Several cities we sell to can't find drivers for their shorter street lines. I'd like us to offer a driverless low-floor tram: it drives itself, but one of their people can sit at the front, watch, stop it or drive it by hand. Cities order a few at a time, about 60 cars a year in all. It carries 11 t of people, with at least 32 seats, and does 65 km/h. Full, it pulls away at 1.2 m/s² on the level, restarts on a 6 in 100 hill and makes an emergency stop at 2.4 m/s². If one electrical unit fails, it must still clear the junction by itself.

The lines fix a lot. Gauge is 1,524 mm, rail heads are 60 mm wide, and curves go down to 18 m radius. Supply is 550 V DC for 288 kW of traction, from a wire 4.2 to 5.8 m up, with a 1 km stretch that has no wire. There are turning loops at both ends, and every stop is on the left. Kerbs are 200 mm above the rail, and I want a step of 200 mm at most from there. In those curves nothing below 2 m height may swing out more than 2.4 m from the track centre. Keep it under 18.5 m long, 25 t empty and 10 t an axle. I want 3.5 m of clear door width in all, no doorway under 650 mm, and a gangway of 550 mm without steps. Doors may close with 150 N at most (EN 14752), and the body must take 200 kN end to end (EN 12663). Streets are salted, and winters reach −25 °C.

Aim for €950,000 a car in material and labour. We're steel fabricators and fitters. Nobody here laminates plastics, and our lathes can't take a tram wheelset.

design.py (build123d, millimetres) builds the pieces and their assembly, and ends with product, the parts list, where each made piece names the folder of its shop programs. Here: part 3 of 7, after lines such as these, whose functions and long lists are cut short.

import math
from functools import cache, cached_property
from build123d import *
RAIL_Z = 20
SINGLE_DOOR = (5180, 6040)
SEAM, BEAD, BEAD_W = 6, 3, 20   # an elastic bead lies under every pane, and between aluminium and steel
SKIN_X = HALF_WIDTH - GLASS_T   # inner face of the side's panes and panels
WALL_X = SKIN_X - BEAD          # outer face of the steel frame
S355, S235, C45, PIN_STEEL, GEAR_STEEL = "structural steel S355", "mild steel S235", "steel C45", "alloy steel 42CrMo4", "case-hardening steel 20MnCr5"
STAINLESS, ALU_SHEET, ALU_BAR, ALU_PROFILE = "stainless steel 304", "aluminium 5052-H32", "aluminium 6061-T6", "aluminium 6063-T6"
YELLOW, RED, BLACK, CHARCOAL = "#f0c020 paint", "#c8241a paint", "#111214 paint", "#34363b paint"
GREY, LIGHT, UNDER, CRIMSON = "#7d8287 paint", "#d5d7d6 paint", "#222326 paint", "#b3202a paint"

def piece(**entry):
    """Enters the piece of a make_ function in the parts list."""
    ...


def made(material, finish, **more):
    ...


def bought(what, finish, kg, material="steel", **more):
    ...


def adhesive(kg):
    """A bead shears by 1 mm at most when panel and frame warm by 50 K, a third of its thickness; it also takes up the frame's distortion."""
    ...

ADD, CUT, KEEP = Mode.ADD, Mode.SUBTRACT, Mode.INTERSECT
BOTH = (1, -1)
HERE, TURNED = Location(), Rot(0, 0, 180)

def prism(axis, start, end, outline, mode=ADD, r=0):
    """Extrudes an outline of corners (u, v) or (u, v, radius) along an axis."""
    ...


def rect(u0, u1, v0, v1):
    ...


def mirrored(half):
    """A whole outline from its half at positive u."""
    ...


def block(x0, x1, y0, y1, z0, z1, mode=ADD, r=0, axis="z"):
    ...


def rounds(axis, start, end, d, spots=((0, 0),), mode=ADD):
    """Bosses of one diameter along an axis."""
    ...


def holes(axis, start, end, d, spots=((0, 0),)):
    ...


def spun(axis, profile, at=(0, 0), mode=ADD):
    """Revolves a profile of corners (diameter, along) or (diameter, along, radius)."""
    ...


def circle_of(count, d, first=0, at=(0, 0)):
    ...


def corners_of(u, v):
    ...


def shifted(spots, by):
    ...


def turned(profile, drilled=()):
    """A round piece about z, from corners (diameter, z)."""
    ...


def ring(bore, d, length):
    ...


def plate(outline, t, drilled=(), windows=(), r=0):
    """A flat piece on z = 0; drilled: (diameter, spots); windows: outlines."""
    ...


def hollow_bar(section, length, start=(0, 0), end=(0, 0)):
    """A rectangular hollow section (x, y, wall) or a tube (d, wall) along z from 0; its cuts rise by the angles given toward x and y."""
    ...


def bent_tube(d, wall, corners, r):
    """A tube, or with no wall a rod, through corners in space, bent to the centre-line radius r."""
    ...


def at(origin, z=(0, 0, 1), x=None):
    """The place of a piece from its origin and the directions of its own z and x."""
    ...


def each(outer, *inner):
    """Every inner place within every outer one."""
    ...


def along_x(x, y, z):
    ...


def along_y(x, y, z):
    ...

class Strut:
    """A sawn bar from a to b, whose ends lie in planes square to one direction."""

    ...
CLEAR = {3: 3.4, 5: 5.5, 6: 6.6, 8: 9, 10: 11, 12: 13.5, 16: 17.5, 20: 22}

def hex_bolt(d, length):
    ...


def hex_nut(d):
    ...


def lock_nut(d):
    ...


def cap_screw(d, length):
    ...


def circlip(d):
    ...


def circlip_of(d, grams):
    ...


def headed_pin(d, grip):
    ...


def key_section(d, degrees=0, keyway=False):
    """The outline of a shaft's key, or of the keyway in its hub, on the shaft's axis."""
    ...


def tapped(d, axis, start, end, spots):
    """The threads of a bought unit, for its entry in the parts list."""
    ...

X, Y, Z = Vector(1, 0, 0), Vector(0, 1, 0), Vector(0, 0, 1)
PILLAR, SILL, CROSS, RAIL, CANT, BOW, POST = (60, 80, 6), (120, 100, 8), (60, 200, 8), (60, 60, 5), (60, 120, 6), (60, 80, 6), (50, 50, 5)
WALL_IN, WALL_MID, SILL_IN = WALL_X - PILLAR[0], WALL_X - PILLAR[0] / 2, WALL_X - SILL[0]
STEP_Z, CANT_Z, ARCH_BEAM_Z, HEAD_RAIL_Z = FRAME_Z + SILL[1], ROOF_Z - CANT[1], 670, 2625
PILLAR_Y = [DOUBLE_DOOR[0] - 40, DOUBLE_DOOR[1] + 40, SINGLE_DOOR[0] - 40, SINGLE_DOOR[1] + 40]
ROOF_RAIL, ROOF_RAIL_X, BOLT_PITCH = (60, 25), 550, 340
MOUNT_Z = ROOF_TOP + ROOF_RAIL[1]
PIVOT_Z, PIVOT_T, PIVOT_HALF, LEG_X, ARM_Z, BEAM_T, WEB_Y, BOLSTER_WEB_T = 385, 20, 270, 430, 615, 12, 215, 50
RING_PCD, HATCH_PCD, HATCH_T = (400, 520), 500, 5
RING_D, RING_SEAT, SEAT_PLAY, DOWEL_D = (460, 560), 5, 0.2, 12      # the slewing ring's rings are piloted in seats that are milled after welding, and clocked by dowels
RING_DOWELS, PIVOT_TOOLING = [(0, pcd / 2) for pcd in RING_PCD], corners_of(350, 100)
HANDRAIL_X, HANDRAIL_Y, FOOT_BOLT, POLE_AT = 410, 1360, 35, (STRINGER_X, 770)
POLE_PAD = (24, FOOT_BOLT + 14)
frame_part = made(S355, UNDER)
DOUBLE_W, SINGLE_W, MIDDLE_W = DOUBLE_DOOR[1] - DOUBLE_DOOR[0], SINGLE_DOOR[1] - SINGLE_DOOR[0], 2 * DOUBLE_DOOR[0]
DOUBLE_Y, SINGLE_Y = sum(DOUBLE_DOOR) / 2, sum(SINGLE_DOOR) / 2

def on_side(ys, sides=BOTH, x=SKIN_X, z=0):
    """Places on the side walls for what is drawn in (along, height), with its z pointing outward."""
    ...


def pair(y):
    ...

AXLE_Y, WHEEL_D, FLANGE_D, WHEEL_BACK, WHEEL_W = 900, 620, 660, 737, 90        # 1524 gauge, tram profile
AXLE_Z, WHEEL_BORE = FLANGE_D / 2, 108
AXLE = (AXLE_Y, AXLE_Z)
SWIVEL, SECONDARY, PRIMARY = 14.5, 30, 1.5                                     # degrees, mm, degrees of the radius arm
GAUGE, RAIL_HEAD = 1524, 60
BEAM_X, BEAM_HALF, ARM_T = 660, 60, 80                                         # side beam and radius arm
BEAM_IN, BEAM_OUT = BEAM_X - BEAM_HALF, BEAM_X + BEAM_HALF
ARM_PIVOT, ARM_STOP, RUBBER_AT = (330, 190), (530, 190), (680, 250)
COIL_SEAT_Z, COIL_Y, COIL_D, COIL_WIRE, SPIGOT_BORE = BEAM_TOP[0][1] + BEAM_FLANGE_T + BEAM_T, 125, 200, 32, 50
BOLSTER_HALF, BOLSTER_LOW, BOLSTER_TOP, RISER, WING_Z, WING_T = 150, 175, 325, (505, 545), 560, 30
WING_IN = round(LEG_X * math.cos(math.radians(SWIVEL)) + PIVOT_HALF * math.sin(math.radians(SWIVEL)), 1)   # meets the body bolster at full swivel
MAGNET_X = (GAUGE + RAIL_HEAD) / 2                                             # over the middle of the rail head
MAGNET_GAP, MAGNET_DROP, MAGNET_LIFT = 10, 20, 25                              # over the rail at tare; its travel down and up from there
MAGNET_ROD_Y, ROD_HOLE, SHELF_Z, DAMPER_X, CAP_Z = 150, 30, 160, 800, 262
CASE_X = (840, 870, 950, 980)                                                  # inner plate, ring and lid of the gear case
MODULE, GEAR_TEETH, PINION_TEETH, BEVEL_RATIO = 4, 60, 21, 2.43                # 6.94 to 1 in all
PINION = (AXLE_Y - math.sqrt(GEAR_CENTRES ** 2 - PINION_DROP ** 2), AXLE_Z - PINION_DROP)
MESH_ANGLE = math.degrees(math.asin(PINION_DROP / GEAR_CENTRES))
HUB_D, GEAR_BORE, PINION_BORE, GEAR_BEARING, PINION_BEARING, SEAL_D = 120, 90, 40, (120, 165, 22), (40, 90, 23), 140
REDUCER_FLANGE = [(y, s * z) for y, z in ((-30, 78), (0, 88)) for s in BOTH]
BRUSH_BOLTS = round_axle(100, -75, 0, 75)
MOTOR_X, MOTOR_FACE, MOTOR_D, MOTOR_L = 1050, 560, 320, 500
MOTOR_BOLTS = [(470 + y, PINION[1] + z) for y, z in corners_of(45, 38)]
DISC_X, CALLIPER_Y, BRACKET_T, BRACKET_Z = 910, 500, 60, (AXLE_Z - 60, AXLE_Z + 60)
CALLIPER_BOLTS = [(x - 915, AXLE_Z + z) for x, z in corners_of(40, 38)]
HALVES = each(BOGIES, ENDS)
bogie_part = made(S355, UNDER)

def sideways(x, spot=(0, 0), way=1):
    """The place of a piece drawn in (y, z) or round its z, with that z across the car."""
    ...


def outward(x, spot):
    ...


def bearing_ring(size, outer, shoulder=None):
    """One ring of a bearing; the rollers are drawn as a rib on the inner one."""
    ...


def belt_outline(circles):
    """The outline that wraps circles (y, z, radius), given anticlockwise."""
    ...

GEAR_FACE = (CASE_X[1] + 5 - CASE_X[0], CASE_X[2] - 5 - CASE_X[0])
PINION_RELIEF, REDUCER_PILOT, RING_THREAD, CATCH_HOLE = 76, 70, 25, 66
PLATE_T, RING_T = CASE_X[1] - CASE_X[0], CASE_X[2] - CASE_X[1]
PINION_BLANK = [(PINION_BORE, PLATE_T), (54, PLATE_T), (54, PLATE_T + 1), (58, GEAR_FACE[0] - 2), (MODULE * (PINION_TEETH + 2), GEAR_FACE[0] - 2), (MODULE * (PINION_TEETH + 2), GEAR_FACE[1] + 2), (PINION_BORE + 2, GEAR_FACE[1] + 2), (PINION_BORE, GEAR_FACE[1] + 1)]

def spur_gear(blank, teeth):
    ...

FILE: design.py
@made(GEAR_STEEL, "steel")
def make_pinion():
    teeth = spur_gear(PINION_BLANK, PINION_TEETH)
    with BuildPart() as p:
        add(teeth)
        prism("z", 0, 2 * PLATE_T + RING_T, key_section(PINION_BORE, keyway=True), CUT)
    return p.part


# The teeth push with 22 kN rated and 37 kN peak. The axle's pair lasts 7 million km at rated torque, the pinion's 420,000 km, and 4 million at half of it.
# Class C4 leaves the axle's pair 0.06 of play once the gear's hub has swelled on its seat.
GEAR_ROLLERS = "cylindrical roller bearing NJ 1924 C4, 120 x 165 x 22, C 130 kN"
PINION_ROLLERS = "cylindrical roller bearing NJ 308 E C3, 40 x 90 x 23, C 93 kN"


@bought(GEAR_ROLLERS, "steel", 0.7)
def make_gear_bearing_inner():
    return bearing_ring(GEAR_BEARING, False, SEAL_D - 2)


@bought(GEAR_ROLLERS, "steel", 0.65)
def make_gear_bearing_outer():
    return bearing_ring(GEAR_BEARING, True, SEAL_D - 2)


@bought(PINION_ROLLERS, "steel", 0.33)
def make_pinion_bearing_inner():
    return bearing_ring(PINION_BEARING, False)


@bought(PINION_ROLLERS, "steel", 0.35)
def make_pinion_bearing_outer():
    return bearing_ring(PINION_BEARING, True)


@bought("radial shaft seal 120 x 140 x 7.5", "black rubber", 0.05, "rubber NBR")
def make_shaft_seal():
    return turned([(HUB_D, 2.5), (HUB_D, 4), (HUB_D + 8, 3), (HUB_D + 14, 3), (HUB_D + 14, 7.5), (SEAL_D, 7.5), (SEAL_D, 0), (HUB_D + 6, 0)])


# The reducer is drawn about its bevel gears' crossing point, with its output along -x and its input along -y.
REDUCER = "spiral bevel reducer 2.43 to 1, 100 kW, 1500 N m, with oil, breather and keyed shafts"
LID_FACE, BELL = CASE_X[3] - MOTOR_X, MOTOR_FACE - PINION[0]
BELL_BOLTS = circle_of(4, 210, 45)


@bought(REDUCER, GREY, 20, "ductile iron")
def make_reducer_case():
    with BuildPart() as p:
        block(LID_FACE, LID_FACE + 14, -48, 30, -101, 101, r=22, axis="x")
        spun("x", [(0, LID_FACE - 12), (REDUCER_PILOT - 0.03, LID_FACE - 12), (REDUCER_PILOT - 0.03, LID_FACE), (130, LID_FACE), (130, 75, 20), (0, 75)])
        spun("y", [(0, 0), (120, 0), (120, BELL + 70), (170, BELL + 30), (170, BELL + 14), (236, BELL + 14), (236, BELL), (0, BELL)])
        spun("x", [(0, LID_FACE - 12), (48.1, LID_FACE - 12), (48.1, -40), (112, -40), (112, 45), (40.1, 45), (40.1, 65), (0, 65)], mode=CUT)
        spun("y", [(0, 0), (54, 0), (54, -62), (36.1, -62), (36.1, BELL + 76), (104, BELL + 76), (104, BELL), (0, BELL)], mode=CUT)
        holes("x", LID_FACE, LID_FACE + 14, CLEAR[10], REDUCER_FLANGE)
        holes("y", BELL, BELL + 14, CLEAR[12], BELL_BOLTS)
    return p.part


@bought(REDUCER, "steel", 4.5)
def make_reducer_output():
    seat, end = CASE_X[0] + GEAR_FACE[1] + 2 - MOTOR_X, CASE_X[1] - PINION_BEARING[2] - MOTOR_X
    with BuildPart() as p:
        spun("x", [(0, end), (PINION_BORE - 2, end), (PINION_BORE + 0.01, end + 1), (PINION_BORE + 0.01, end + PINION_BEARING[2]), (PINION_BORE + 0.06, end + PINION_BEARING[2] + 1),
                   (PINION_BORE + 0.06, seat), (48, seat), (48, -39.9), (104, -39.9), (108, -22.6), (70, -14.9), (44, -20), (44, 44.9), (40, 44.9), (40, 64), (0, 64)])
        prism("x", seat - 72, seat - 2, key_section(PINION_BORE, MESH_ANGLE))
    return p.part


@bought(REDUCER, "steel", 1.2)
def make_reducer_input():
    with BuildPart() as p:
        spun("y", [(0, -34), (27.6, -34), (43.6, -53.5), (43.6, -61.9), (36, -61.9), (36, BELL + 40), (0, BELL + 40)])
        prism("y", BELL + 42, BELL + 70, key_section(36))
    return p.part


@bought("flexible gear coupling 36 / 36 with keyways, 1000 N m", "blackened steel", 3)
def make_coupling():
    with BuildPart() as p:
        spun("z", [(35.96, 4), (70, 4), (70, 20), (96, 20), (96, 56), (70, 56), (70, 72), (35.96, 72)])
        prism("z", 4, 72, key_section(36, keyway=True), CUT)
    return p.part


MOTOR = "asynchronous traction motor 72 kW, 390 V 135 A, 1900 rpm, 360 N m, with speed pickup and thermistors"
FOOT_FACE = CASE_X[1] - MOTOR_X
FOOT_HOLES = [(y - MOTOR_FACE, z - PINION[1]) for y, z in MOTOR_BOLTS]


@bought(MOTOR, GREY, 175, threads=tapped(12, "y", 0, -24, BELL_BOLTS) + tapped(12, "x", FOOT_FACE, FOOT_FACE + 26, FOOT_HOLES))
def make_motor_stator():
    with BuildPart() as p:
        spun("y", [(36.1, 0), (260, 0), (MOTOR_D - 24, -30), (MOTOR_D - 24, 40 - MOTOR_L), (240, -MOTOR_L), (0, -MOTOR_L), (0, 12 - MOTOR_L), (50.1, 12 - MOTOR_L), (50.1, 40 - MOTOR_L),
                   (250, 40 - MOTOR_L), (250, 110 - MOTOR_L), (182, 110 - MOTOR_L), (182, -90), (250, -90), (250, -36), (36.1, -36)])
        for y in range(-60, 40 - MOTOR_L, -40):
            spun("y", rect(MOTOR_D - 26, MOTOR_D, y - 12, y))
        block(FOOT_FACE, -135, -155, -25, -58, 58, r=12, axis="x")
        block(-60, 60, -420, -280, 135, 185, r=10)
        holes("y", -24, 0, 12, BELL_BOLTS)
        holes("x", FOOT_FACE, FOOT_FACE + 26, 12, FOOT_HOLES)
    return p.part


@bought(MOTOR, "copper", 6, "copper")
def make_motor_end_winding():
    with BuildPart() as p:
        spun("y", [(190, -90), (246, -90), (246, -45), (190, -45)])
    return p.part


@bought(MOTOR, "steel", 68)
def make_motor_rotor():
    with BuildPart() as p:
        spun("y", [(0, 36), (36, 36), (36, -36.1), (60, -36.1), (60, -75), (170, -75), (170, -90), (180, -90), (180, 110 - MOTOR_L), (170, 110 - MOTOR_L), (170, 95 - MOTOR_L), (60, 95 - MOTOR_L),
                   (60, 52 - MOTOR_L), (150, 52 - MOTOR_L), (150, 44 - MOTOR_L), (60, 44 - MOTOR_L), (60, 40.1 - MOTOR_L), (50, 40.1 - MOTOR_L), (50, 14 - MOTOR_L), (0, 14 - MOTOR_L)])
        prism("y", 6, 34, key_section(36))
    return p.part


@bought("axle earthing contact, 400 A", GREY, 3.5, "aluminium")
def make_earth_contact():
    spots = [(y - AXLE_Y, z - AXLE_Z) for y, z in BRUSH_BOLTS]
    with BuildPart() as p:
        extrude(belt_outline([(0, 0, 74), *[(*s, 14) for s in spots]]), 10)
        spun("z", [(0, 10), (144, 10), (120, 50, 8), (0, 50)])
        spun("z", [(50, 0), (124, 0), (110, 36), (50, 36)], mode=CUT)
        rounds("z", -1.95, 0, 50)
        holes("z", 0, 10, CLEAR[10], spots)
    return p.part


@piece(bought="ISO4017 M10x50")
def make_lid_bolt():
    return hex_bolt(10, 50)


@piece(bought="ISO4762 M10x65")
def make_reducer_screw():
    return cap_screw(10, 65)


@piece(bought="ISO4017 M12x35")
def make_bell_bolt():
    return hex_bolt(12, 35)


@piece(bought="ISO4017 M12x50")
def make_motor_bolt():
    return hex_bolt(12, 50)


# ---------------------------------------------------------------- brakes
@bought("ventilated brake disc 360 x 40 with hub", "steel", 30, "cast iron")
def make_brake_disc():
    low = DISC_X - 20 - CASE_X[0] - 2
    with BuildPart() as p:
        spun("z", [(GEAR_BORE, 0), (140, 0), (140, low), (360, low), (360, low + 40), (140, low + 40), (140, 110), (GEAR_BORE, 110)])
        with Locations((0, 0, low + 20)), PolarLocations(145, 18):
            Box(90, 24, 14, mode=CUT)
    return p.part


PAD_GAP = 42                    # released, the pads clear the disc over the wheelset's side play


@bought("spring-applied hydraulic brake calliper, 45 kN", RED, 42, threads=tapped(16, "y", 0, 32, [(x + DISC_X, z - AXLE_Z) for x, z in CALLIPER_BOLTS]))
def make_calliper():
    with BuildPart() as p:
        block(-70, 62, 0, 200, -62, 62, r=14, axis="y")
        block(-62, 62, 200, 300, -75, 75, r=25, axis="x")
        block(-PAD_GAP / 2, PAD_GAP / 2, 210, 300, -80, 80, CUT)
        rounds("x", -130, -62, 130, [(215, 0)])
        holes("y", 0, 32, 16, [(x + DISC_X, z - AXLE_Z) for x, z in CALLIPER_BOLTS])
    return p.part


@piece(bought="ISO4017 M16x80")
def make_calliper_bolt():
    return hex_bolt(16, 80)


MAGNET_LOW, MAGNET_HALF, POLE_GAP = RAIL_Z + MAGNET_GAP, 46, 8
ROD_STEP = SHELF_Z + BEAM_T + MAGNET_DROP


@bought("magnetic track brake 24 V 40 A, 60 kN", UNDER, 74, threads=[{"male": True, "d": 16, "pitch": 2, "from": [0, y, ROD_STEP + 4], "to": [0, y, CAP_Z + 29]} for y in pair(MAGNET_ROD_Y)])
def make_track_magnet():
    """Both poles land on the rail head. It floats on its springs, and its caps set the gap again as the tyres wear."""
    spots, top = [(0, y) for y in pair(MAGNET_ROD_Y)], SHELF_Z - MAGNET_LIFT
    with BuildPart() as p:
        block(-MAGNET_HALF, MAGNET_HALF, -500, 500, MAGNET_LOW + 35, top, r=14, axis="y")
        prism("x", -RAIL_HEAD / 2, RAIL_HEAD / 2, mirrored([(490, MAGNET_LOW), (550, MAGNET_LOW + 25), (550, MAGNET_LOW + 70)]))
        block(-POLE_GAP / 2, POLE_GAP / 2, -550, 550, MAGNET_LOW, MAGNET_LOW + 30, CUT)
        rounds("z", top, ROD_STEP, ROD_HOLE - 0.3, spots)
        rounds("z", ROD_STEP, CAP_Z + 29, 16, spots)
    return p.part


MAGNET_SPRING = dict(wire=6, outer=56, active_coils=7, free_length=115, fitted_length=CAP_Z - SHELF_Z - BEAM_T)      # 15 N/mm; the magnet's weight takes 25


def coil(spec):
    return ring(spec["outer"] - 2 * spec["wire"], spec["outer"], spec["fitted_length"])


@made("spring steel", CRIMSON)
def make_magnet_spring():
    return coil(MAGNET_SPRING)


CAP_L = CAP_Z - ROD_STEP
MAGNET_CAP = [(16, 0), (41, 0), (42, 0.5), (42, CAP_L), (58, CAP_L), (58, CAP_L + 5), (56, CAP_L + 6), (16, CAP_L + 6)]
CAP_BORE = (ROD_HOLE + 1, MAGNET_LIFT + 5)      # room for the rod when the magnet is set higher


@made(C45, "zinc steel")
def make_magnet_cap():
    """Screwed on the rod's M16 to set the gap, and locked by the nut above it."""
    with BuildPart() as p:
        spun("z", MAGNET_CAP)
        spun("z", [(0, 0), (CAP_BORE[0], 0), CAP_BORE, (0, CAP_BORE[1] + 0.3 * CAP_BORE[0])], mode=CUT)
    return p.part


# ---------------------------------------------------------------- secondary springs, bolster and slewing ring
COIL_SPRING = dict(wire=COIL_WIRE, outer=COIL_D, active_coils=4, free_length=280, fitted_length=WING_Z - COIL_SEAT_Z)      # 563 N/mm; with its flat ends it is 24 short of solid on the bump post
WEB_HIGH = BOLSTER_TOP - PIVOT_T - BOLSTER_LOW - BEAM_T


@made("spring steel", CRIMSON)
def make_secondary_spring():
    return coil(COIL_SPRING)


# After 10 mm the rubber joins in: a full load takes 16 of the 30, and it needs 0.53 g on top of that to reach the bump posts.
AUXILIARY_GAP = 10
AUXILIARY_L = WING_Z - COIL_SEAT_Z - 2 * BEAM_T - AUXILIARY_GAP


@bought(f"hollow rubber spring 110 x {AUXILIARY_L}, 700 N/mm, progressive", "black rubber", 1.9, "rubber NR")
def make_auxiliary_spring():
    waists = [(d, k * AUXILIARY_L / 3 + z) for k in (1, 2) for d, z in ((110, -18), (86, 0), (110, 18))]      # its bellows are drawn as cones
    return turned([(24, -10), (SPIGOT_BORE - 2, -10), (SPIGOT_BORE + 0.1, -8), (SPIGOT_BORE + 0.1, 0), (110, 0), *waists, (110, AUXILIARY_L - 10), (90, AUXILIARY_L), (24, AUXILIARY_L)])


DAMPER = "hydraulic damper, stroke 65, with a rebound stop and a rubber-bushed eye and fork at each end"
DAMPER_L = WING_Z - SHELF_Z - BEAM_T
DAMPER_EYE, EYE_BUSH = 34, (16, 36, 30)         # from a fork's seat to its pin; the rubber's bore, diameter and width


def damper_fork(stud):
    """It carries the rubber bush on which the damper's eye tilts by 5 degrees each way."""
    with BuildPart() as p:
        prism("y", -24, 24, mirrored([(22, 0), (22, DAMPER_EYE + 20, 20)]))
        block(-30, 30, -EYE_BUSH[2] / 2, EYE_BUSH[2] / 2, 8, DAMPER_EYE + 20, CUT)
        rounds("y", -28, 28, EYE_BUSH[0], [(0, DAMPER_EYE)])
        rounds("y", -EYE_BUSH[2] / 2, EYE_BUSH[2] / 2, EYE_BUSH[1], [(0, DAMPER_EYE)])
        rounds("z", -stud, 0, 12)
    return p.part


def damper_half(profile, eye):
    with BuildPart() as p:
        spun("z", profile)
        rounds("y", -12, 12, 48, [(0, eye)])
        holes("y", -12, 12, EYE_BUSH[1], [(0, eye)])
    return p.part


def fork_of(stud):
    return bought(DAMPER, "zinc steel", 0.5, threads=[{"male": True, "d": 12, "pitch": 1.75, "from": [0, 0, 0], "to": [0, 0, -stud]}])


@fork_of(BEAM_T)
def make_damper_foot():
    return damper_fork(BEAM_T)


@fork_of(WING_T + 18)
def make_damper_head():
    return damper_fork(WING_T + 18)


@bought(DAMPER, "#1f4f9a paint", 3.2)
def make_damper_tube():
    low, high = 195 - SECONDARY, 220 + SECONDARY
    return damper_half([(0, DAMPER_EYE + 20), (22, DAMPER_EYE + 20), (22, 60), (58, 72), (58, 280), (20.1, 280), (20.1, high), (44.1, high), (44.1, low), (0, low)], DAMPER_EYE)


@bought(DAMPER, "chrome", 0.7)
def make_damper_rod():
    top = DAMPER_L - DAMPER_EYE - 20
    return damper_half([(0, 200), (44, 200), (44, 220), (20, 220), (20, top), (0, top)], DAMPER_L - DAMPER_EYE)


@piece(bought="ISO7040 M12")
def make_damper_nut():
    return lock_nut(12)


@bogie_part
def make_bolster_sole():
    return plate(corners_of(RISER[1], BOLSTER_HALF), BEAM_T)


@bogie_part
def make_bolster_side():
    return plate(rect(-RISER[0], RISER[0], 0, WEB_HIGH), BEAM_T)


@bogie_part
def make_bolster_top():
    with BuildPart() as p:
        block(-RISER[0], RISER[0], -BOLSTER_HALF, BOLSTER_HALF, 0, PIVOT_T + RING_SEAT)
        rounds("z", 0, PIVOT_T + RING_SEAT, 590)
        holes("z", PIVOT_T, PIVOT_T + RING_SEAT, RING_D[1] + SEAT_PLAY)
        for d, spots in ((200, [(0, 0)]), (16, circle_of(12, RING_PCD[1], 15)), (DOWEL_D, RING_DOWELS[1:]), (CLEAR[8], PIVOT_TOOLING)):
            holes("z", 0, PIVOT_T + RING_SEAT, d, spots)
    return p.part


@bogie_part
def make_bolster_riser():
    return plate(rect(-BOLSTER_HALF, BOLSTER_HALF, 0, WING_Z - BOLSTER_LOW - BEAM_T), RISER[1] - RISER[0])


@bogie_part
def make_bolster_wing():
    return plate([(WING_IN, -235, 10), (770, -235, 80), (840, -40, 30), (840, 40, 30), (770, 235, 80), (WING_IN, 235, 10)], WING_T, [(CLEAR[12], [(DAMPER_X, 0)])])


PAD_T, PAD_X, BOLSTER_PAD_Z, TRANSOM_PAD_Z = 10, 420, 225, 215


@made("wear steel 450 HB", "steel")
def make_wear_pad():
    return plate(corners_of(60, 35), PAD_T, r=10)


@bought("rubber side buffer 100 x 60", "black rubber", 0.5, "rubber NR")
def make_side_buffer():
    return plate(corners_of(50, 30), BEAM_IN - RISER[1] - 0.3, r=15)


SLEWING = "sealed four-point slewing ring 360 x 560 x 60, with pilots and dowel holes"
RING_HIGH = PIVOT_Z - BOLSTER_TOP


@bought(SLEWING, "blackened steel", 26)
def make_slewing_ring_outer():
    with BuildPart() as p:
        spun("z", [(460.2, 0), (RING_D[1] - 3, 0), (RING_D[1], 1.5), (RING_D[1], 50), (460.2, 50), (460.2, 40.1), (480.2, 40.1), (480.2, 19.9), (460.2, 19.9)])
        holes("z", 0, 50, CLEAR[16], circle_of(12, RING_PCD[1], 15))
        holes("z", 33, 50, 26, circle_of(12, RING_PCD[1], 15))
        holes("z", 0, 50, DOWEL_D + 0.2, RING_DOWELS[1:])
    return p.part


@bought(SLEWING, "steel", 26, threads=tapped(16, "z", RING_HIGH, 10, circle_of(12, RING_PCD[0], 15)))
def make_slewing_ring_inner():
    d = RING_D[0]
    return turned([(360, 10), (d, 10), (d, 20), (480, 20), (480, 40), (d, 40), (d, RING_HIGH - 1.5), (d - 3, RING_HIGH), (360, RING_HIGH)], [(16, circle_of(12, RING_PCD[0], 15)), (DOWEL_D, RING_DOWELS[:1])])


@piece(bought="ISO4762 M16x50")
def make_outer_ring_screw():
    return cap_screw(16, 50)


ARM_PINS, DRIVE_PINS = [each(HALVES, [sideways(-s * BEAM_IN, spot, s) for spot in (ARM_PIVOT, ARM_STOP)]) for s in BOTH]
WHEELS = each(HALVES, outward(WHEEL_BACK, AXLE))
AXLE_BOXES = each(HALVES, outward(BEAM_X, AXLE))
GEAR_BEARINGS = each(HALVES, sideways(CASE_X[1], AXLE, -1), sideways(CASE_X[2], AXLE))
REDUCERS, MOTORS = each(HALVES, (MOTOR_X, *PINION)), each(HALVES, (MOTOR_X, MOTOR_FACE, PINION[1]))
COILS = [(BEAM_X, y) for y in pair(COIL_Y)]
MAGNET_RODS = each(HALVES, [(MAGNET_X, y, 0) for y in pair(MAGNET_ROD_Y)])
DAMPERS = each(HALVES, (DAMPER_X, 0, SHELF_Z + BEAM_T))


# ================================================================ pantographs, drawn about the lower arm's pivot with the knee toward +y
PANTOGRAPH_Z = 3455
PANTOGRAPHS = [Pos(0, 9 * BOLT_PITCH, PANTOGRAPH_Z), Pos(0, -14 * BOLT_PITCH, PANTOGRAPH_Z) * TURNED]
FOLDED, RAISED, HIGHEST = 4.5, 43, 59           # slope of the lower arm; the highest reaches a wire at 5900
SLOPES = [RAISED, FOLDED]
LOWER_ARM, UPPER_ARM, COUPLING_ROD, GUIDE_ROD = 1350, 1400, 1161, 1316      # the head stays level within 1 degree
ARM_TAIL, ROD_ROOT, GUIDE_ROOT, HEAD_LEVER = Vector(128, -14), Vector(315, -32), Vector(LOWER_ARM - 55, -30), Vector(20, -150)
CRANK, ACTUATOR_ROOT, SPRING_ROOT = Vector(-90, -46), Vector(-445, -60), Vector(415, -130)
CHEEK_T, KNUCKLE_T, FOOT_HALF, COLLAR = 10, 50, 90, 15
LINK_PIN, SIDE_PLAY, WEB_T, CAP_T, TENSION_RANGE = 20, 0.5, 20, 20, 20
KNEE_IN, BASE_IN = KNUCKLE_T / 2 + COLLAR + SIDE_PLAY, FOOT_HALF + COLLAR + SIDE_PLAY
EYE, GUIDE_EYE = BASE_IN - KNUCKLE_T / 2 - 2 * SIDE_PLAY, 30
FOOT_WEB, KNEE_WEB, KNUCKLE_NOSE, APEX = 90, LOWER_ARM - 125, Vector(-70, 85), 150

BASE_Y, BASE_Z, INSULATOR_H = 1.5 * BOLT_PITCH, -130, 100
LUG_Z = BASE_Z - RAIL[1] / 2 - CHEEK_T
HEAD_HALF, HEAD_EYE_T, STRIP_Y, STRIP_Z, SHAFT_D = 535, 20, 150, 82, 32
HEAD_EYE_BORE, ROCKER_T = SHAFT_D + 4, 5
STRIP_TRAVEL, BOX_X, BOX_TOP, BOX_FLOOR, BOX_SCREWS = 30, 20, 30, -64, [(-26, 10), (26, 10)]      # each strip rides on two spring boxes
ROD_EYE, EYE_LINER = (16, 15), (23, 25)
UPPER_WAY = (Vector(-UPPER_ARM, 0) - KNUCKLE_NOSE).normalized()
LIFT_WIRE, LIFT_D, PLUG_EYE = 9.5, 65, 15
ACTUATOR_SHUT, ACTUATOR_STROKE = 355, 110
red_part = made(S235, CRIMSON)
light_plate, light_tube = made(ALU_BAR, CRIMSON), made(ALU_PROFILE, CRIMSON)     # the upper frame


def swung(v, degrees):
    return v.rotate(Axis.Z, degrees)


def slope_of(v):
    return math.degrees(math.atan2(v.Y, v.X))


def meeting(a, ra, b, rb, side):
    """Where a link of length ra from a meets one of length rb from b."""
    d = (b - a).length
    return a + swung((b - a) * (ra / d), side * math.degrees(math.acos((ra * ra + d * d - rb * rb) / (2 * ra * d))))


class Linkage:
    """The pins of a pantograph in (y, z), and the place of each link, for one slope of its lower arm."""

    def __init__(self, base, slope):
        self.base, self.slope = base, slope
        self.knee, self.crank, self.guide_root = swung(Vector(LOWER_ARM, 0), slope), swung(CRANK, slope), swung(GUIDE_ROOT, slope)
        self.tail = meeting(self.knee, ARM_TAIL.length, ROD_ROOT, COUPLING_ROD, 1)
        lift = slope_of(self.tail - self.knee) - slope_of(ARM_TAIL)
        self.top = self.knee + swung(Vector(-UPPER_ARM, 0), lift)
        self.lever = meeting(self.top, HEAD_LEVER.length, self.guide_root, GUIDE_ROD, -1)
        link = lambda origin, angle: base * Pos(0, origin.X, origin.Y) * Rot(angle, 0, 0)
        self.lower, self.upper = link(Vector(), slope), link(self.knee, lift)
        self.head = link(self.top, slope_of(self.lever - self.top) - slope_of(HEAD_LEVER))
        self.rod, self.guide = link(ROD_ROOT, slope_of(self.tail - ROD_ROOT)), link(self.guide_root, slope_of(self.lever - self.guide_root))
        self.actuator, self.spring = link(ACTUATOR_ROOT, slope_of(self.crank - ACTUATOR_ROOT)), link(SPRING_ROOT, slope_of(self.crank - SPRING_ROOT))
        self.stroke, self.spring_length = (self.crank - ACTUATOR_ROOT).length - ACTUATOR_SHUT, (self.crank - SPRING_ROOT).length + 2 * PLUG_EYE


LINKS = [Linkage(base, slope) for base, slope in zip(PANTOGRAPHS, SLOPES)]


def on_link(name, *places):
    return each([getattr(link, name) for link in LINKS], *places)


def yz(v):
    return v.X, v.Y


def link_plate(circles, t, drilled):
    with BuildPart() as p:
        extrude(belt_outline(circles), t)
        for d, spots in drilled:
            holes("z", 0, t, d, spots)
    return p.part


POST_HIGH = PANTOGRAPH_Z + LUG_Z - INSULATOR_H - CAP_T - MOUNT_Z
INSULATORS = each(PANTOGRAPHS, [(x, y, LUG_Z - INSULATOR_H) for x, y in corners_of(ROOF_RAIL_X, BASE_Y)])


@made(S355, GREY)
def make_insulator_post():
    return hollow_bar((40, 60, 4), POST_HIGH)


@made(S355, GREY)
def make_post_cap():
    return plate(corners_of(45, 45), CAP_T, [(16, [(0, 0)])], r=10)


@bought("post insulator 1 kV, 100 high, M16", "#7a2f1d plastic", 1.1, "epoxy", threads=[{"male": True, "d": 16, "pitch": 2, "from": [0, 0, 0], "to": [0, 0, -CAP_T]}, *tapped(16, "z", INSULATOR_H, INSULATOR_H - 26, [(0, 0)])])
def make_insulator():
    sheds = [corner for z in (18, 44, 70) for corner in ((60, z), (100, z), (100, z + 4), (60, z + 14))]
    return turned([(0, -CAP_T), (16, -CAP_T), (16, 0), (60, 0), *sheds, (60, INSULATOR_H), (16, INSULATOR_H), (16, INSULATOR_H - 26), (0, INSULATOR_H - 26)])


@piece(bought="ISO4017 M16x30")
def make_insulator_bolt():
    return hex_bolt(16, 30)


@red_part
def make_base_tube():
    with BuildPart() as p:
        add(hollow_bar(RAIL, 2 * ROOF_RAIL_X - 80))
        holes("x", -RAIL[0], RAIL[0], CLEAR[20], [(0, ROOF_RAIL_X - 40)])
    return p.part


@red_part
def make_base_lug():
    return plate(rect(-120, 35, -35, 35), CHEEK_T, [(CLEAR[16], [(0, 0)])], r=15)


@red_part
def make_base_cheek():
    end, along, across_slot = BASE_Y - RAIL[0] / 2, TENSION_RANGE + LINK_PIN / 2, LINK_PIN / 2 + SIDE_PLAY
    return plate([(-end, BASE_Z - 35), (end, BASE_Z - 35), (end, BASE_Z + 30), (ROD_ROOT.X + 20, ROD_ROOT.Y + 25, 30), (170, ROD_ROOT.Y + 25, 30), (0, 48, 60), (-end, ACTUATOR_ROOT.Y + 22, 20)], CHEEK_T,
                 [(LINK_PIN, [(0, 0), yz(ROD_ROOT), yz(ACTUATOR_ROOT)])], [shifted(corners_of(along, across_slot), yz(SPRING_ROOT))])


@red_part
def make_foot_cheek():
    return link_plate([(0, 0, 38), (*yz(CRANK), 26), (FOOT_WEB, -35, WEB_T), (FOOT_WEB, 35, WEB_T)], CHEEK_T, [(25, [(0, 0)]), (LINK_PIN, [yz(CRANK)])])


@red_part
def make_foot_web():
    return plate(corners_of(FOOT_HALF - CHEEK_T, 48), WEB_T, [(WEB_T, [(0, 0)])])


@red_part
def make_lower_arm():
    return hollow_bar((76, 4), KNEE_WEB - FOOT_WEB - WEB_T)


@red_part
def make_knee_web():
    return plate(corners_of(KNEE_IN, 44), CHEEK_T)


@red_part
def make_knee_cheek():
    return link_plate([(KNEE_WEB, 36, 14), (KNEE_WEB, -36, 14), (*yz(GUIDE_ROOT), 24), (LOWER_ARM, 0, 34)], CHEEK_T, [(LINK_PIN, [(LOWER_ARM, 0), yz(GUIDE_ROOT)])])


@light_plate
def make_knuckle():
    side = swung(UPPER_WAY, 90) * 32
    return plate([yz(KNUCKLE_NOSE - side), yz(KNUCKLE_NOSE + side), (-30, 40, 10), (-32, -32, 25), (ARM_TAIL.X + 28, ARM_TAIL.Y - 30, 22), (ARM_TAIL.X + 28, ARM_TAIL.Y + 25, 20), (-10, 120, 30)], KNUCKLE_T, [(25, [(0, 0)]), (LINK_PIN, [yz(ARM_TAIL)])])


UPPER_TUBE = (Vector(-UPPER_ARM, 0) - KNUCKLE_NOSE).length - APEX - 25
ALONG_UPPER = at((0, *yz(KNUCKLE_NOSE)), (0, *yz(UPPER_WAY)))
APEX_AT, BRACE_END = Vector(-UPPER_ARM, 0) - UPPER_WAY * APEX, Vector(-UPPER_ARM + 48, 0)
UPPER_SECTION, BRACE_TUBE = (50, 4), (30, 3)
BRACES = [Strut((s * 30, *yz(APEX_AT)), (s * (HEAD_HALF - HEAD_EYE_T - SIDE_PLAY), *yz(BRACE_END)), X * s) for s in BOTH]


@made(ALU_BAR, CRIMSON)
def make_upper_arm():
    return hollow_bar(UPPER_SECTION, UPPER_TUBE)


@light_plate
def make_apex_block():
    with BuildPart() as p:
        block(-30, 30, -30, 30, 0, 50)
    return p.part


@light_tube
def make_head_brace():
    return BRACES[0].part(BRACE_TUBE)


@light_plate
def make_head_eye():
    return link_plate([(0, 0, 32), (48, 0, 22)], HEAD_EYE_T, [(HEAD_EYE_BORE, [(0, 0)])])


@bought("maintenance-free plain bush 32 x 36 x 20", "bronze", 0.035, "bronze")
def make_head_bush():
    return ring(SHAFT_D + 0.2, HEAD_EYE_BORE + 0.08, HEAD_EYE_T)


@red_part
def make_head_shaft():
    return hollow_bar((SHAFT_D, 2), 2 * HEAD_HALF + 30)


@red_part
def make_head_lever():
    return link_plate([(0, 0, 28), (*yz(HEAD_LEVER), 22)], CHEEK_T, [(SHAFT_D + 0.1, [(0, 0)]), (LINK_PIN, [yz(HEAD_LEVER)])])


@made(S235, UNDER)
def make_head_rocker():
    half = [(35, -35, 25), (STRIP_Y + 38, -10, 10), (STRIP_Y + 38, BOX_TOP, 8), (STRIP_Y - 28, BOX_TOP, 5), (STRIP_Y - 28, STRIP_Z + 16, 8)]
    return plate(mirrored(half), ROCKER_T, [(SHAFT_D + 0.1, [(0, 0)]), (6, [(y + u, z) for y in pair(STRIP_Y) for u, z in BOX_SCREWS])])


# On the wire each strip sinks about 13, so both bear whichever way the head leans.
SPRING_BOX = f"pantograph spring box, stroke {STRIP_TRAVEL}, 1 N/mm, 20 N of preload"
BOX_COIL = dict(wire=1.4, outer=20, fitted_length=66)
PISTON_Z = BOX_FLOOR + BOX_COIL["fitted_length"]


@bought(SPRING_BOX, "aluminium", 0.18, "aluminium")
def make_spring_box():
    with BuildPart() as p:
        block(0, 5, -34, 34, -6, BOX_TOP, r=6, axis="x")
        block(5, BOX_X, -10, 10, -6, BOX_TOP)
        rounds("z", BOX_FLOOR - 6, BOX_TOP, 29, [(BOX_X, 0)])
        spun("z", [(0, BOX_FLOOR), (22.1, BOX_FLOOR), (22.1, PISTON_Z + 8), (12.1, PISTON_Z + 8), (12.1, BOX_TOP), (0, BOX_TOP)], (BOX_X, 0), CUT)
        holes("x", 0, 5, CLEAR[6], BOX_SCREWS)
    return p.part


@bought(SPRING_BOX, "stainless steel", 0.14, "stainless steel")
def make_spring_box_plunger():
    foot = BOX_TOP + STRIP_TRAVEL
    with BuildPart() as p:
        spun("z", [(0, PISTON_Z), (22, PISTON_Z), (22, PISTON_Z + 8), (12, PISTON_Z + 8), (12, foot), (0, foot)], (BOX_X, 0))
        prism("y", -12, 12, [(-ROCKER_T, foot), (BOX_X + 10, foot), (BOX_X + 10, foot + 6), (0, foot + 6, 3), (0, STRIP_Z + 12), (-ROCKER_T, STRIP_Z + 12)])
        holes("x", -ROCKER_T, 0, CLEAR[8], [(0, STRIP_Z)])
    return p.part


@bought(SPRING_BOX, "stainless steel", 0.01, "spring steel")
def make_spring_box_coil():
    return coil(BOX_COIL)


SPRING_BOXES = on_link("head", [at((s * (HEAD_HALF + ROCKER_T), y, 0), Z, X * s) for y in pair(STRIP_Y) for s in BOTH])


@bought("carbon collector strip on an aluminium carrier, 1070 long", "#1c1c1e plastic", 3.2, "carbon and aluminium", threads=[t for s in BOTH for t in tapped(8, "x", s * HEAD_HALF, s * (HEAD_HALF - 20), [(0, 0)])])
def make_collector_strip():
    with BuildPart() as p:
        prism("y", -25, 25, [(HEAD_HALF, -18), (HEAD_HALF, 18), (0, 115, 2600), (-HEAD_HALF, 18), (-HEAD_HALF, -18), (0, 75, 2600)])
        for s in BOTH:
            holes("x", s * HEAD_HALF, s * (HEAD_HALF - 20), 8)
    return p.part


HORN = dict(d=16, wall=1.5, corners=[(0, 0, 0), (0, 0, 90), (0, -90, 260), (0, -240, 335)], r=120)


@red_part
def make_horn():
    return bent_tube(**HORN)


@red_part
def make_rod_eye():
    return plate(corners_of(*ROD_EYE), EYE, [(EYE_LINER[0], [(0, 0)])])


@bought(f"PTFE-lined plain bush {LINK_PIN} x {EYE_LINER[0]} x {EYE_LINER[1]}, ISO 3547", "bronze", 0.02, "bronze")
def make_rod_eye_bush():
    return ring(LINK_PIN, EYE_LINER[0] + 0.05, EYE_LINER[1])


@red_part
def make_guide_eye():
    return plate(corners_of(18, 14), GUIDE_EYE, [(LINK_PIN, [(0, 0)])])


@red_part
def make_eye_sleeve():
    """It keeps the coupling rod's lower eye at its end of the pin."""
    return hollow_bar((25, 2), 2 * BASE_IN - EYE - 2 * SIDE_PLAY)


@made(S235, UNDER)
def make_coupling_rod():
    return hollow_bar((25, 3), COUPLING_ROD - 2 * ROD_EYE[0])


@made(S235, UNDER)
def make_guide_rod():
    return hollow_bar((16, 2), GUIDE_ROD - 36)


@bought("PTFE-lined collar bush 20 x 25 x 10, collar 32 x 15", "bronze", 0.08, "bronze")
def make_collar_bush():
    return turned([(20, 0), (25.03, 0), (25.03, CHEEK_T), (32, CHEEK_T), (32, CHEEK_T + COLLAR), (20, CHEEK_T + COLLAR)])


MAIN_GRIP, KNEE_GRIP, CRANK_GRIP = [2 * half + SIDE_PLAY for half in (BASE_IN + CHEEK_T, KNEE_IN + CHEEK_T, FOOT_HALF)]
EYE_GRIP, TAIL_GRIP = CHEEK_T + GUIDE_EYE + 2 * SIDE_PLAY, KNUCKLE_T + EYE + 2 * SIDE_PLAY
link_pin = made(PIN_STEEL, "zinc steel")


@link_pin
def make_main_pin():
    return headed_pin(LINK_PIN, MAIN_GRIP)


@link_pin
def make_knee_pin():
    return headed_pin(LINK_PIN, KNEE_GRIP)


@link_pin
def make_crank_pin():
    return headed_pin(LINK_PIN, CRANK_GRIP)


@link_pin
def make_tail_pin():
    return headed_pin(LINK_PIN, TAIL_GRIP)


@link_pin
def make_eye_pin():
    return headed_pin(LINK_PIN, EYE_GRIP)


@circlip_of(LINK_PIN, 1.3)
def make_pivot_circlip():
    return circlip(LINK_PIN)


TENSION_L = 180


@bought(f"swing bolt DIN 444 B M20 x {TENSION_L}, eye bored {LINK_PIN}", "zinc steel", 0.55, threads=[{"male": True, "d": 20, "pitch": 2.5, "from": [0, 24, 0], "to": [0, TENSION_L, 0]}])
def make_tension_bolt():
    """Its nuts draw the springs' pin along its slots, and so set the force on the wire."""
    with BuildPart() as p:
        rounds("x", -12, 12, 40)
        rounds("y", 0, TENSION_L, 20)
        holes("x", -12, 12, LINK_PIN)
    return p.part


@piece(bought="ISO4032 M20")
def make_tension_nut():
    return hex_nut(20)


# It only pulls: once it has run out, its rod is free over the whole stroke, and the springs hold the head to the wire. The rod is drawn in one piece
ACTUATOR = "insulated pantograph screw actuator 24 V 12 A, 8000 N, 15 mm/s, stroke 110, with lost motion and limit switches"


@bought(ACTUATOR, "aluminium", 5.5, "aluminium")
def make_actuator_housing():
    with BuildPart() as p:
        rounds("x", SIDE_PLAY - BASE_IN, BASE_IN - SIDE_PLAY, 34)
        block(-32, 32, 10, 70, -100, 28, r=24, axis="y")
        rounds("y", 70, 300, 44)
        rounds("y", 70, 210, 62, [(0, -68)])
        holes("y", 75, 300, 25.1)
        holes("x", -BASE_IN, BASE_IN, LINK_PIN)
    return p.part


@bought(ACTUATOR, "chrome", 1.0)
def make_actuator_rod():
    with BuildPart() as p:
        rounds("y", 80 - ACTUATOR_SHUT, -10, 25)
        rounds("x", -13, 13, 38)
        holes("x", -13, 13, LINK_PIN)
    return p.part


LIFT_SPRING = f"pantograph tension spring {LIFT_WIRE} x {LIFT_D}, 54SiCr6, 19.5 N/mm, 304 free over its screwed-in end plugs with PTFE-lined eyes"


def plugged_coil(length):
    """The coil and its hollow plugs are drawn as one tube"""
    with BuildPart() as p:
        spun("z", rect(LIFT_D - 2 * LIFT_WIRE, LIFT_D, 0, length))
        holes("y", -LIFT_D, LIFT_D, LINK_PIN + 0.1, [(0, PLUG_EYE), (0, length - PLUG_EYE)])
    return p.part


@bought(LIFT_SPRING + ", raised", "zinc steel", 3.8, "spring steel")
def make_lift_spring():
    return plugged_coil(LINKS[0].spring_length)


@bought(LIFT_SPRING + ", folded", "zinc steel", 3.8, "spring steel")
def make_stretched_lift_spring():
    return plugged_coil(LINKS[1].spring_length)


def lift_springs(link):
    return each([link.spring], [at((x, -PLUG_EYE, 0), Y, Z) for x in pair(46)])


ROD_X, GUIDE_X = BASE_IN - EYE / 2, -KNEE_IN - CHEEK_T - SIDE_PLAY - GUIDE_EYE / 2
MAIN_PINS = each(PANTOGRAPHS, [sideways(BASE_IN + CHEEK_T, yz(v)) for v in (Vector(), ACTUATOR_ROOT, ROD_ROOT, SPRING_ROOT)])
KNEE_PINS = on_link("lower", sideways(KNEE_IN + CHEEK_T, (LOWER_ARM, 0)))
CRANK_PINS, TAIL_PINS = on_link("lower", sideways(FOOT_HALF, yz(CRANK))), on_link("upper", sideways(-KNUCKLE_T / 2, yz(ARM_TAIL), -1))
EYE_PINS = [place for k in LINKS for place in (k.lower * sideways(-KNEE_IN, yz(GUIDE_ROOT)), k.head * sideways(-KNEE_IN, yz(HEAD_LEVER)))]
LINK_PINS = [(MAIN_GRIP, MAIN_PINS), (KNEE_GRIP, KNEE_PINS), (CRANK_GRIP, CRANK_PINS), (TAIL_GRIP, TAIL_PINS), (EYE_GRIP, EYE_PINS)]

# ================================================================ sliding plug doors
PLUG, DOUBLE_TRAVEL, SINGLE_TRAVEL, DOOR_LEAD = 80, 640, 740, 20
STILE, SEAL_GAP, SEAL_W = (30, 60, 4), 9, 10.2   # the seals are squeezed by 12 %
LEAF_Z = (STEP_Z + SEAL_GAP, HEAD_RAIL_Z - RAIL[1] / 2 - SEAL_GAP)
LEAF_X, LEAF_HIGH = WALL_X - STILE[0] / 2, LEAF_Z[1] - LEAF_Z[0]
LEADING = SEAL_GAP + STILE[1] / 2               # from a leaf's closing edge to the middle of its stile
LUG_T, SPINDLE_X, SPINDLE_Z, PLUG_ROD_Z = 10, 1005, 2690, 2752
OPERATOR_Z, CARRIER_Z = CANT_Z - LUG_T, SPINDLE_Z - 25
GUIDE_RODS = [(x, SPINDLE_Z) for x in (SPINDLE_X - 55, SPINDLE_X + 55)]
HANGER_BOLTS, STILE_BOLTS = (SPINDLE_X - 25, SPINDLE_X + 25), (2340, 2510)
HANGER_HALF, HANGER_T, STILE_IN, STILE_PAD_T = 25, 25, WALL_X - STILE[0], 20
MID_RAIL_Z, CHANNEL, CHANNEL_END = 700, (32, 28, 4), 12
GUIDE_Z, GUIDE_BACK, GUIDE_W, GUIDE_BOLTS = 645, 1030, 40, [(1050, -26), (1140, 26)]
BUTTON_AT = (110, 1360)
DOOR_BOLT_D, BOLT_STROKE, BOLT_PAD_Z = 12, 25, (405, 585)
FOOT_BOLT_X, BOLT_SCREWS = STILE_IN - STILE_PAD_T - 18, [(-14, BOLT_PAD_Z[0] + 10), (14, BOLT_PAD_Z[1] - 10)]
CURTAIN, CURTAIN_X, CURTAIN_Z = (16, 1440), STILE_IN - 14, 760
HANDLE_X, HANDLE_Z, HANDLE_HALF, HANDLE_SCREWS = WALL_IN + 12, 1780, (22, 75), [(0, y) for y in pair(FOOT_BOLT)]
HANDLE_Y = [s * (y - PILLAR[1] / 2 - POLE_PAD[0]) for s, y in ((-1, PILLAR_Y[2]), (-1, PILLAR_Y[0]), (1, PILLAR_Y[0]), (1, PILLAR_Y[2]))]
DOORWAYS = [(-SINGLE_Y, SINGLE_W), (-DOUBLE_Y, DOUBLE_W), (DOUBLE_Y, DOUBLE_W), (SINGLE_Y, SINGLE_W)]
# each leaf: its doorway, closing edge, way of opening and width
LEAVES = [(0, -SINGLE_DOOR[1], 1, SINGLE_W), *[(k, DOORWAYS[k][0], way, DOUBLE_W / 2) for k in (1, 2) for way in BOTH], (3, SINGLE_DOOR[1], -1, SINGLE_W)]
OPERATOR = {w: f"sliding plug door operator, {kind}: 24 V gear motor 150 W with encoder and ball screw, closing force held to 150 N, locking plug actuator with a closed-and-locked contact, release by cable"
            for w, kind in ((DOUBLE_W, "two leaves"), (SINGLE_W, "one leaf"))}
OPERATOR_HALF = {DOUBLE_W: LEADING + DOUBLE_TRAVEL + 130, SINGLE_W: SINGLE_TRAVEL - SINGLE_W / 2 + LEADING + 130}
OPERATOR_BOLTS = [(870, 36), (1135, 36), (1135, -36), (870, -36)]


def lug_y(width):
    return pair(width / 2 - 150)


def doorways(width):
    return [(0, y, 0) for y, w in DOORWAYS if w == width]


def on_leaves(place, width=None):
    """A place for each leaf, from its closing edge, way of opening and width."""
    return [p for _, edge, way, w in LEAVES if width in (None, w) for group in [place(edge, way, w)] for p in (group if isinstance(group, list) else [group])]


@frame_part
def make_operator_lug():
    return plate(rect(850, WALL_X - 10, -55, 55), LUG_T, [(10, OPERATOR_BOLTS)], r=8)


def operator_frame(width):
    with BuildPart() as p:
        for y in lug_y(width):
            block(850, 1180, y - 50, y + 50, OPERATOR_Z - 12, OPERATOR_Z)
            block(1168, 1180, y - 20, y + 20, PLUG_ROD_Z - 15, OPERATOR_Z - 12)
            rounds("x", 912, 1168, 20, [(y, PLUG_ROD_Z)])
            holes("z", OPERATOR_Z - 12, OPERATOR_Z, CLEAR[10], [(u, y + v) for u, v in OPERATOR_BOLTS])
        block(900, 912, *[y + math.copysign(20, y) for y in lug_y(width)], PLUG_ROD_Z - 30, OPERATOR_Z - 12)
        rounds("x", 790, 900, 50, [(0, PLUG_ROD_Z)])
        holes("x", 800, 912, 16.1, [(0, PLUG_ROD_Z)])
    return p.part


def operator_carriage(width):
    half = OPERATOR_HALF[width]
    with BuildPart() as p:
        block(930, 1088, -half - 12, half + 12, 2725, 2735)
        for y in lug_y(width):
            block(912, 1088, y - 22, y + 22, 2735, 2769)
            holes("x", 912, 1088, 20.1, [(y, PLUG_ROD_Z)])
        block(930, 960, -15, 15, 2735, 2765)
        rounds("x", 805, 930, 16, [(0, PLUG_ROD_Z)])
        for s in BOTH:
            block(930, 1088, s * half, s * (half + 12), 2655, 2725)
        rounds("y", -half, half, 25, GUIDE_RODS)
        holes("y", -half - 12, half + 12, 16.1, [(SPINDLE_X, SPINDLE_Z)])
    return p.part


def door_spindle(width):
    half = OPERATOR_HALF[width]
    return turned([(0, -half - 12), (16, -half - 12), (16, half + 40), (0, half + 40)])


def door_motor():
    return turned([(16.1, 0), (64, 0), (64, 55), (58, 55), (58, 150), (44, 150), (44, 175), (0, 175), (0, 28.1), (16.1, 28.1)])


def door_carrier():
    with BuildPart() as p:
        block(-75, 75, 1 - LEADING, 130, -25, 25, r=8, axis="y")
        holes("y", -50, 130, 25.1, [(x, 0) for x in pair(55)])
        holes("y", -50, 130, 16.1)
        holes("z", -25, 25, 10, [(x, 0) for x in pair(25)])
    return p.part


CARRIER_THREADS = tapped(10, "z", -25, 25, [(x, 0) for x in pair(25)])


@bought(OPERATOR[DOUBLE_W], "aluminium", 9, "aluminium")
def make_double_operator_frame():
    return operator_frame(DOUBLE_W)


@bought(OPERATOR[DOUBLE_W], "steel", 21)
def make_double_operator_carriage():
    return operator_carriage(DOUBLE_W)


@bought(OPERATOR[DOUBLE_W], "steel", 2.6)
def make_double_door_spindle():
    return door_spindle(DOUBLE_W)


@bought(OPERATOR[DOUBLE_W], BLACK, 2.4)
def make_double_door_motor():
    return door_motor()


@bought(OPERATOR[DOUBLE_W], "aluminium", 3, "aluminium", threads=CARRIER_THREADS)
def make_double_door_carrier():
    return door_carrier()


@bought(OPERATOR[SINGLE_W], "aluminium", 8, "aluminium")
def make_single_operator_frame():
    return operator_frame(SINGLE_W)


@bought(OPERATOR[SINGLE_W], "steel", 14)
def make_single_operator_carriage():
    return operator_carriage(SINGLE_W)


@bought(OPERATOR[SINGLE_W], "steel", 1.6)
def make_single_door_spindle():
    return door_spindle(SINGLE_W)


@bought(OPERATOR[SINGLE_W], BLACK, 2.4)
def make_single_door_motor():
    return door_motor()


@bought(OPERATOR[SINGLE_W], "aluminium", 3, "aluminium", threads=CARRIER_THREADS)
def make_single_door_carrier():
    return door_carrier()


@piece(bought="ISO4762 M10x25")
def make_operator_screw():
    return cap_screw(10, 25)


@made(S355, "zinc steel")
def make_door_hanger():
    """The leaf is set with shims on both of its faces, which are not drawn"""
    face, foot, under = STILE_IN - STILE_PAD_T, STILE_BOLTS[0] - 20, CARRIER_Z - HANGER_T
    with BuildPart() as p:
        prism("z", 0, 2 * HANGER_HALF, [(face, foot), (face, 2570), (1098, 2570), (1098, CARRIER_Z), (955, CARRIER_Z), (955, under), (1058, under), (1058, 2535), (face - HANGER_T, 2535), (face - HANGER_T, foot)], r=6)
        holes("y", under, CARRIER_Z, CLEAR[10], [(x, HANGER_HALF) for x in HANGER_BOLTS])
        holes("x", face - HANGER_T, face, CLEAR[10], [(z, HANGER_HALF) for z in STILE_BOLTS])
    return p.part


@piece(bought="ISO4762 M10x40")
def make_hanger_screw():
    return cap_screw(10, 40)


@made(ALU_BAR, BLACK)
def make_stile_pad():
    """It runs down the leading stile and makes it four times as stiff: 1 kN from a falling passenger stresses it to 45 MPa."""
    return plate(rect(-HANGER_HALF + 3, HANGER_HALF - 3, MID_RAIL_Z + 20, STILE_BOLTS[1] + 55), STILE_PAD_T, [(10, [(0, z) for z in STILE_BOLTS])], r=5)


@made(ALU_BAR, BLACK)
def make_bolt_pad():
    return plate(rect(-HANGER_HALF + 3, HANGER_HALF - 3, *BOLT_PAD_Z), STILE_PAD_T, [(6, BOLT_SCREWS)], r=5)


# It holds the lower leading corner of a shut leaf, and springs free when an emergency handle or the supply cuts its current.
DOOR_BOLT = f"solenoid door bolt {DOOR_BOLT_D} mm, stroke {BOLT_STROKE}, 24 V 1 A, 40 N, with a return spring and a locked contact"


@bought(DOOR_BOLT, BLACK, 0.7)
def make_foot_bolt_housing():
    low, high = BOLT_PAD_Z
    with BuildPart() as p:
        block(-22, 22, low, high, -3, 0, r=5)
        block(-18, 18, low + 20, high - 20, -36, -3, r=5, axis="y")
        holes("y", low, low + 130, DOOR_BOLT_D + 0.1, [(0, -18)])
        holes("z", -3, 0, CLEAR[6], BOLT_SCREWS)
    return p.part


@bought(DOOR_BOLT, "stainless steel", 0.11, "stainless steel")
def make_foot_bolt():
    tip = BOLT_PAD_Z[0] - BOLT_STROKE - 2
    with BuildPart() as p:
        spun("y", [(0, tip), (DOOR_BOLT_D - 6, tip), (DOOR_BOLT_D, tip + 8), (DOOR_BOLT_D, tip + 125), (0, tip + 125)], (0, -18))
    return p.part


@bought("light curtain for a vehicle door, sender or receiver, 24 V 3 W", "black plastic", 0.5, "aluminium")
def make_light_curtain():
    return plate(corners_of(CURTAIN[0] / 2, CURTAIN[0] / 2), CURTAIN[1], r=2)


@bought("emergency door handle with release cable, alarm button and 2 NC contacts", "red plastic", 0.6, "PA6")
def make_emergency_handle():
    """Its lever is drawn in one piece with it"""
    with BuildPart() as p:
        prism("z", 0, 30, corners_of(*HANDLE_HALF), r=8)
        rounds("z", 30, 44, 20)
        block(-HANDLE_HALF[0], HANDLE_HALF[0], -9, 9, 44, 56, r=6)
        rounds("z", 30, 34, 20, [(0, -60)])
        holes("z", 0, FOOT_T, CLEAR[8], HANDLE_SCREWS)
        holes("z", FOOT_T, 30, 16, HANDLE_SCREWS)
    return p.part


STILE_PADS = on_leaves(lambda edge, way, w: along_x(STILE_IN - STILE_PAD_T, edge + way * LEADING, 0))
HANDLES = [sideways(HANDLE_X, (y, HANDLE_Z), -1) for y in HANDLE_Y]


@made(ALU_PROFILE, BLACK)
def make_door_stile():
    return hollow_bar(STILE, LEAF_HIGH)


def leaf_rail_length(width):
    return width - 2 * LEADING - STILE[1]


def leaf_rails(edge, way, width):
    return [along_y(LEAF_X, edge + way * width / 2 - leaf_rail_length(width) / 2, z) for z in (LEAF_Z[0] + STILE[1] / 2, MID_RAIL_Z, LEAF_Z[1] - STILE[1] / 2)]


@made(ALU_PROFILE, BLACK)
def make_double_leaf_rail():
    return hollow_bar(STILE, leaf_rail_length(DOUBLE_W / 2))


@made(ALU_PROFILE, BLACK)
def make_single_leaf_rail():
    return hollow_bar(STILE, leaf_rail_length(SINGLE_W))


def leaf_pane(edge, way, width, x=SKIN_X):
    return on_side([edge + way * width / 2], [1], x)


def leaf_bead(width):
    half, (low, high) = width / 2 - SEAL_GAP - 4, LEAF_Z
    return plate(rect(-half, half, low + 4, high - 4), BEAD, windows=[rect(2 * BEAD_W - half, half - 2 * BEAD_W, *span) for span in ((low + 44, MID_RAIL_Z - BEAD_W), (MID_RAIL_Z + BEAD_W, high - 44))])


@adhesive(0.9)
def make_double_leaf_bead():
    return leaf_bead(DOUBLE_W / 2)


@adhesive(0.95)
def make_single_leaf_bead():
    return leaf_bead(SINGLE_W)
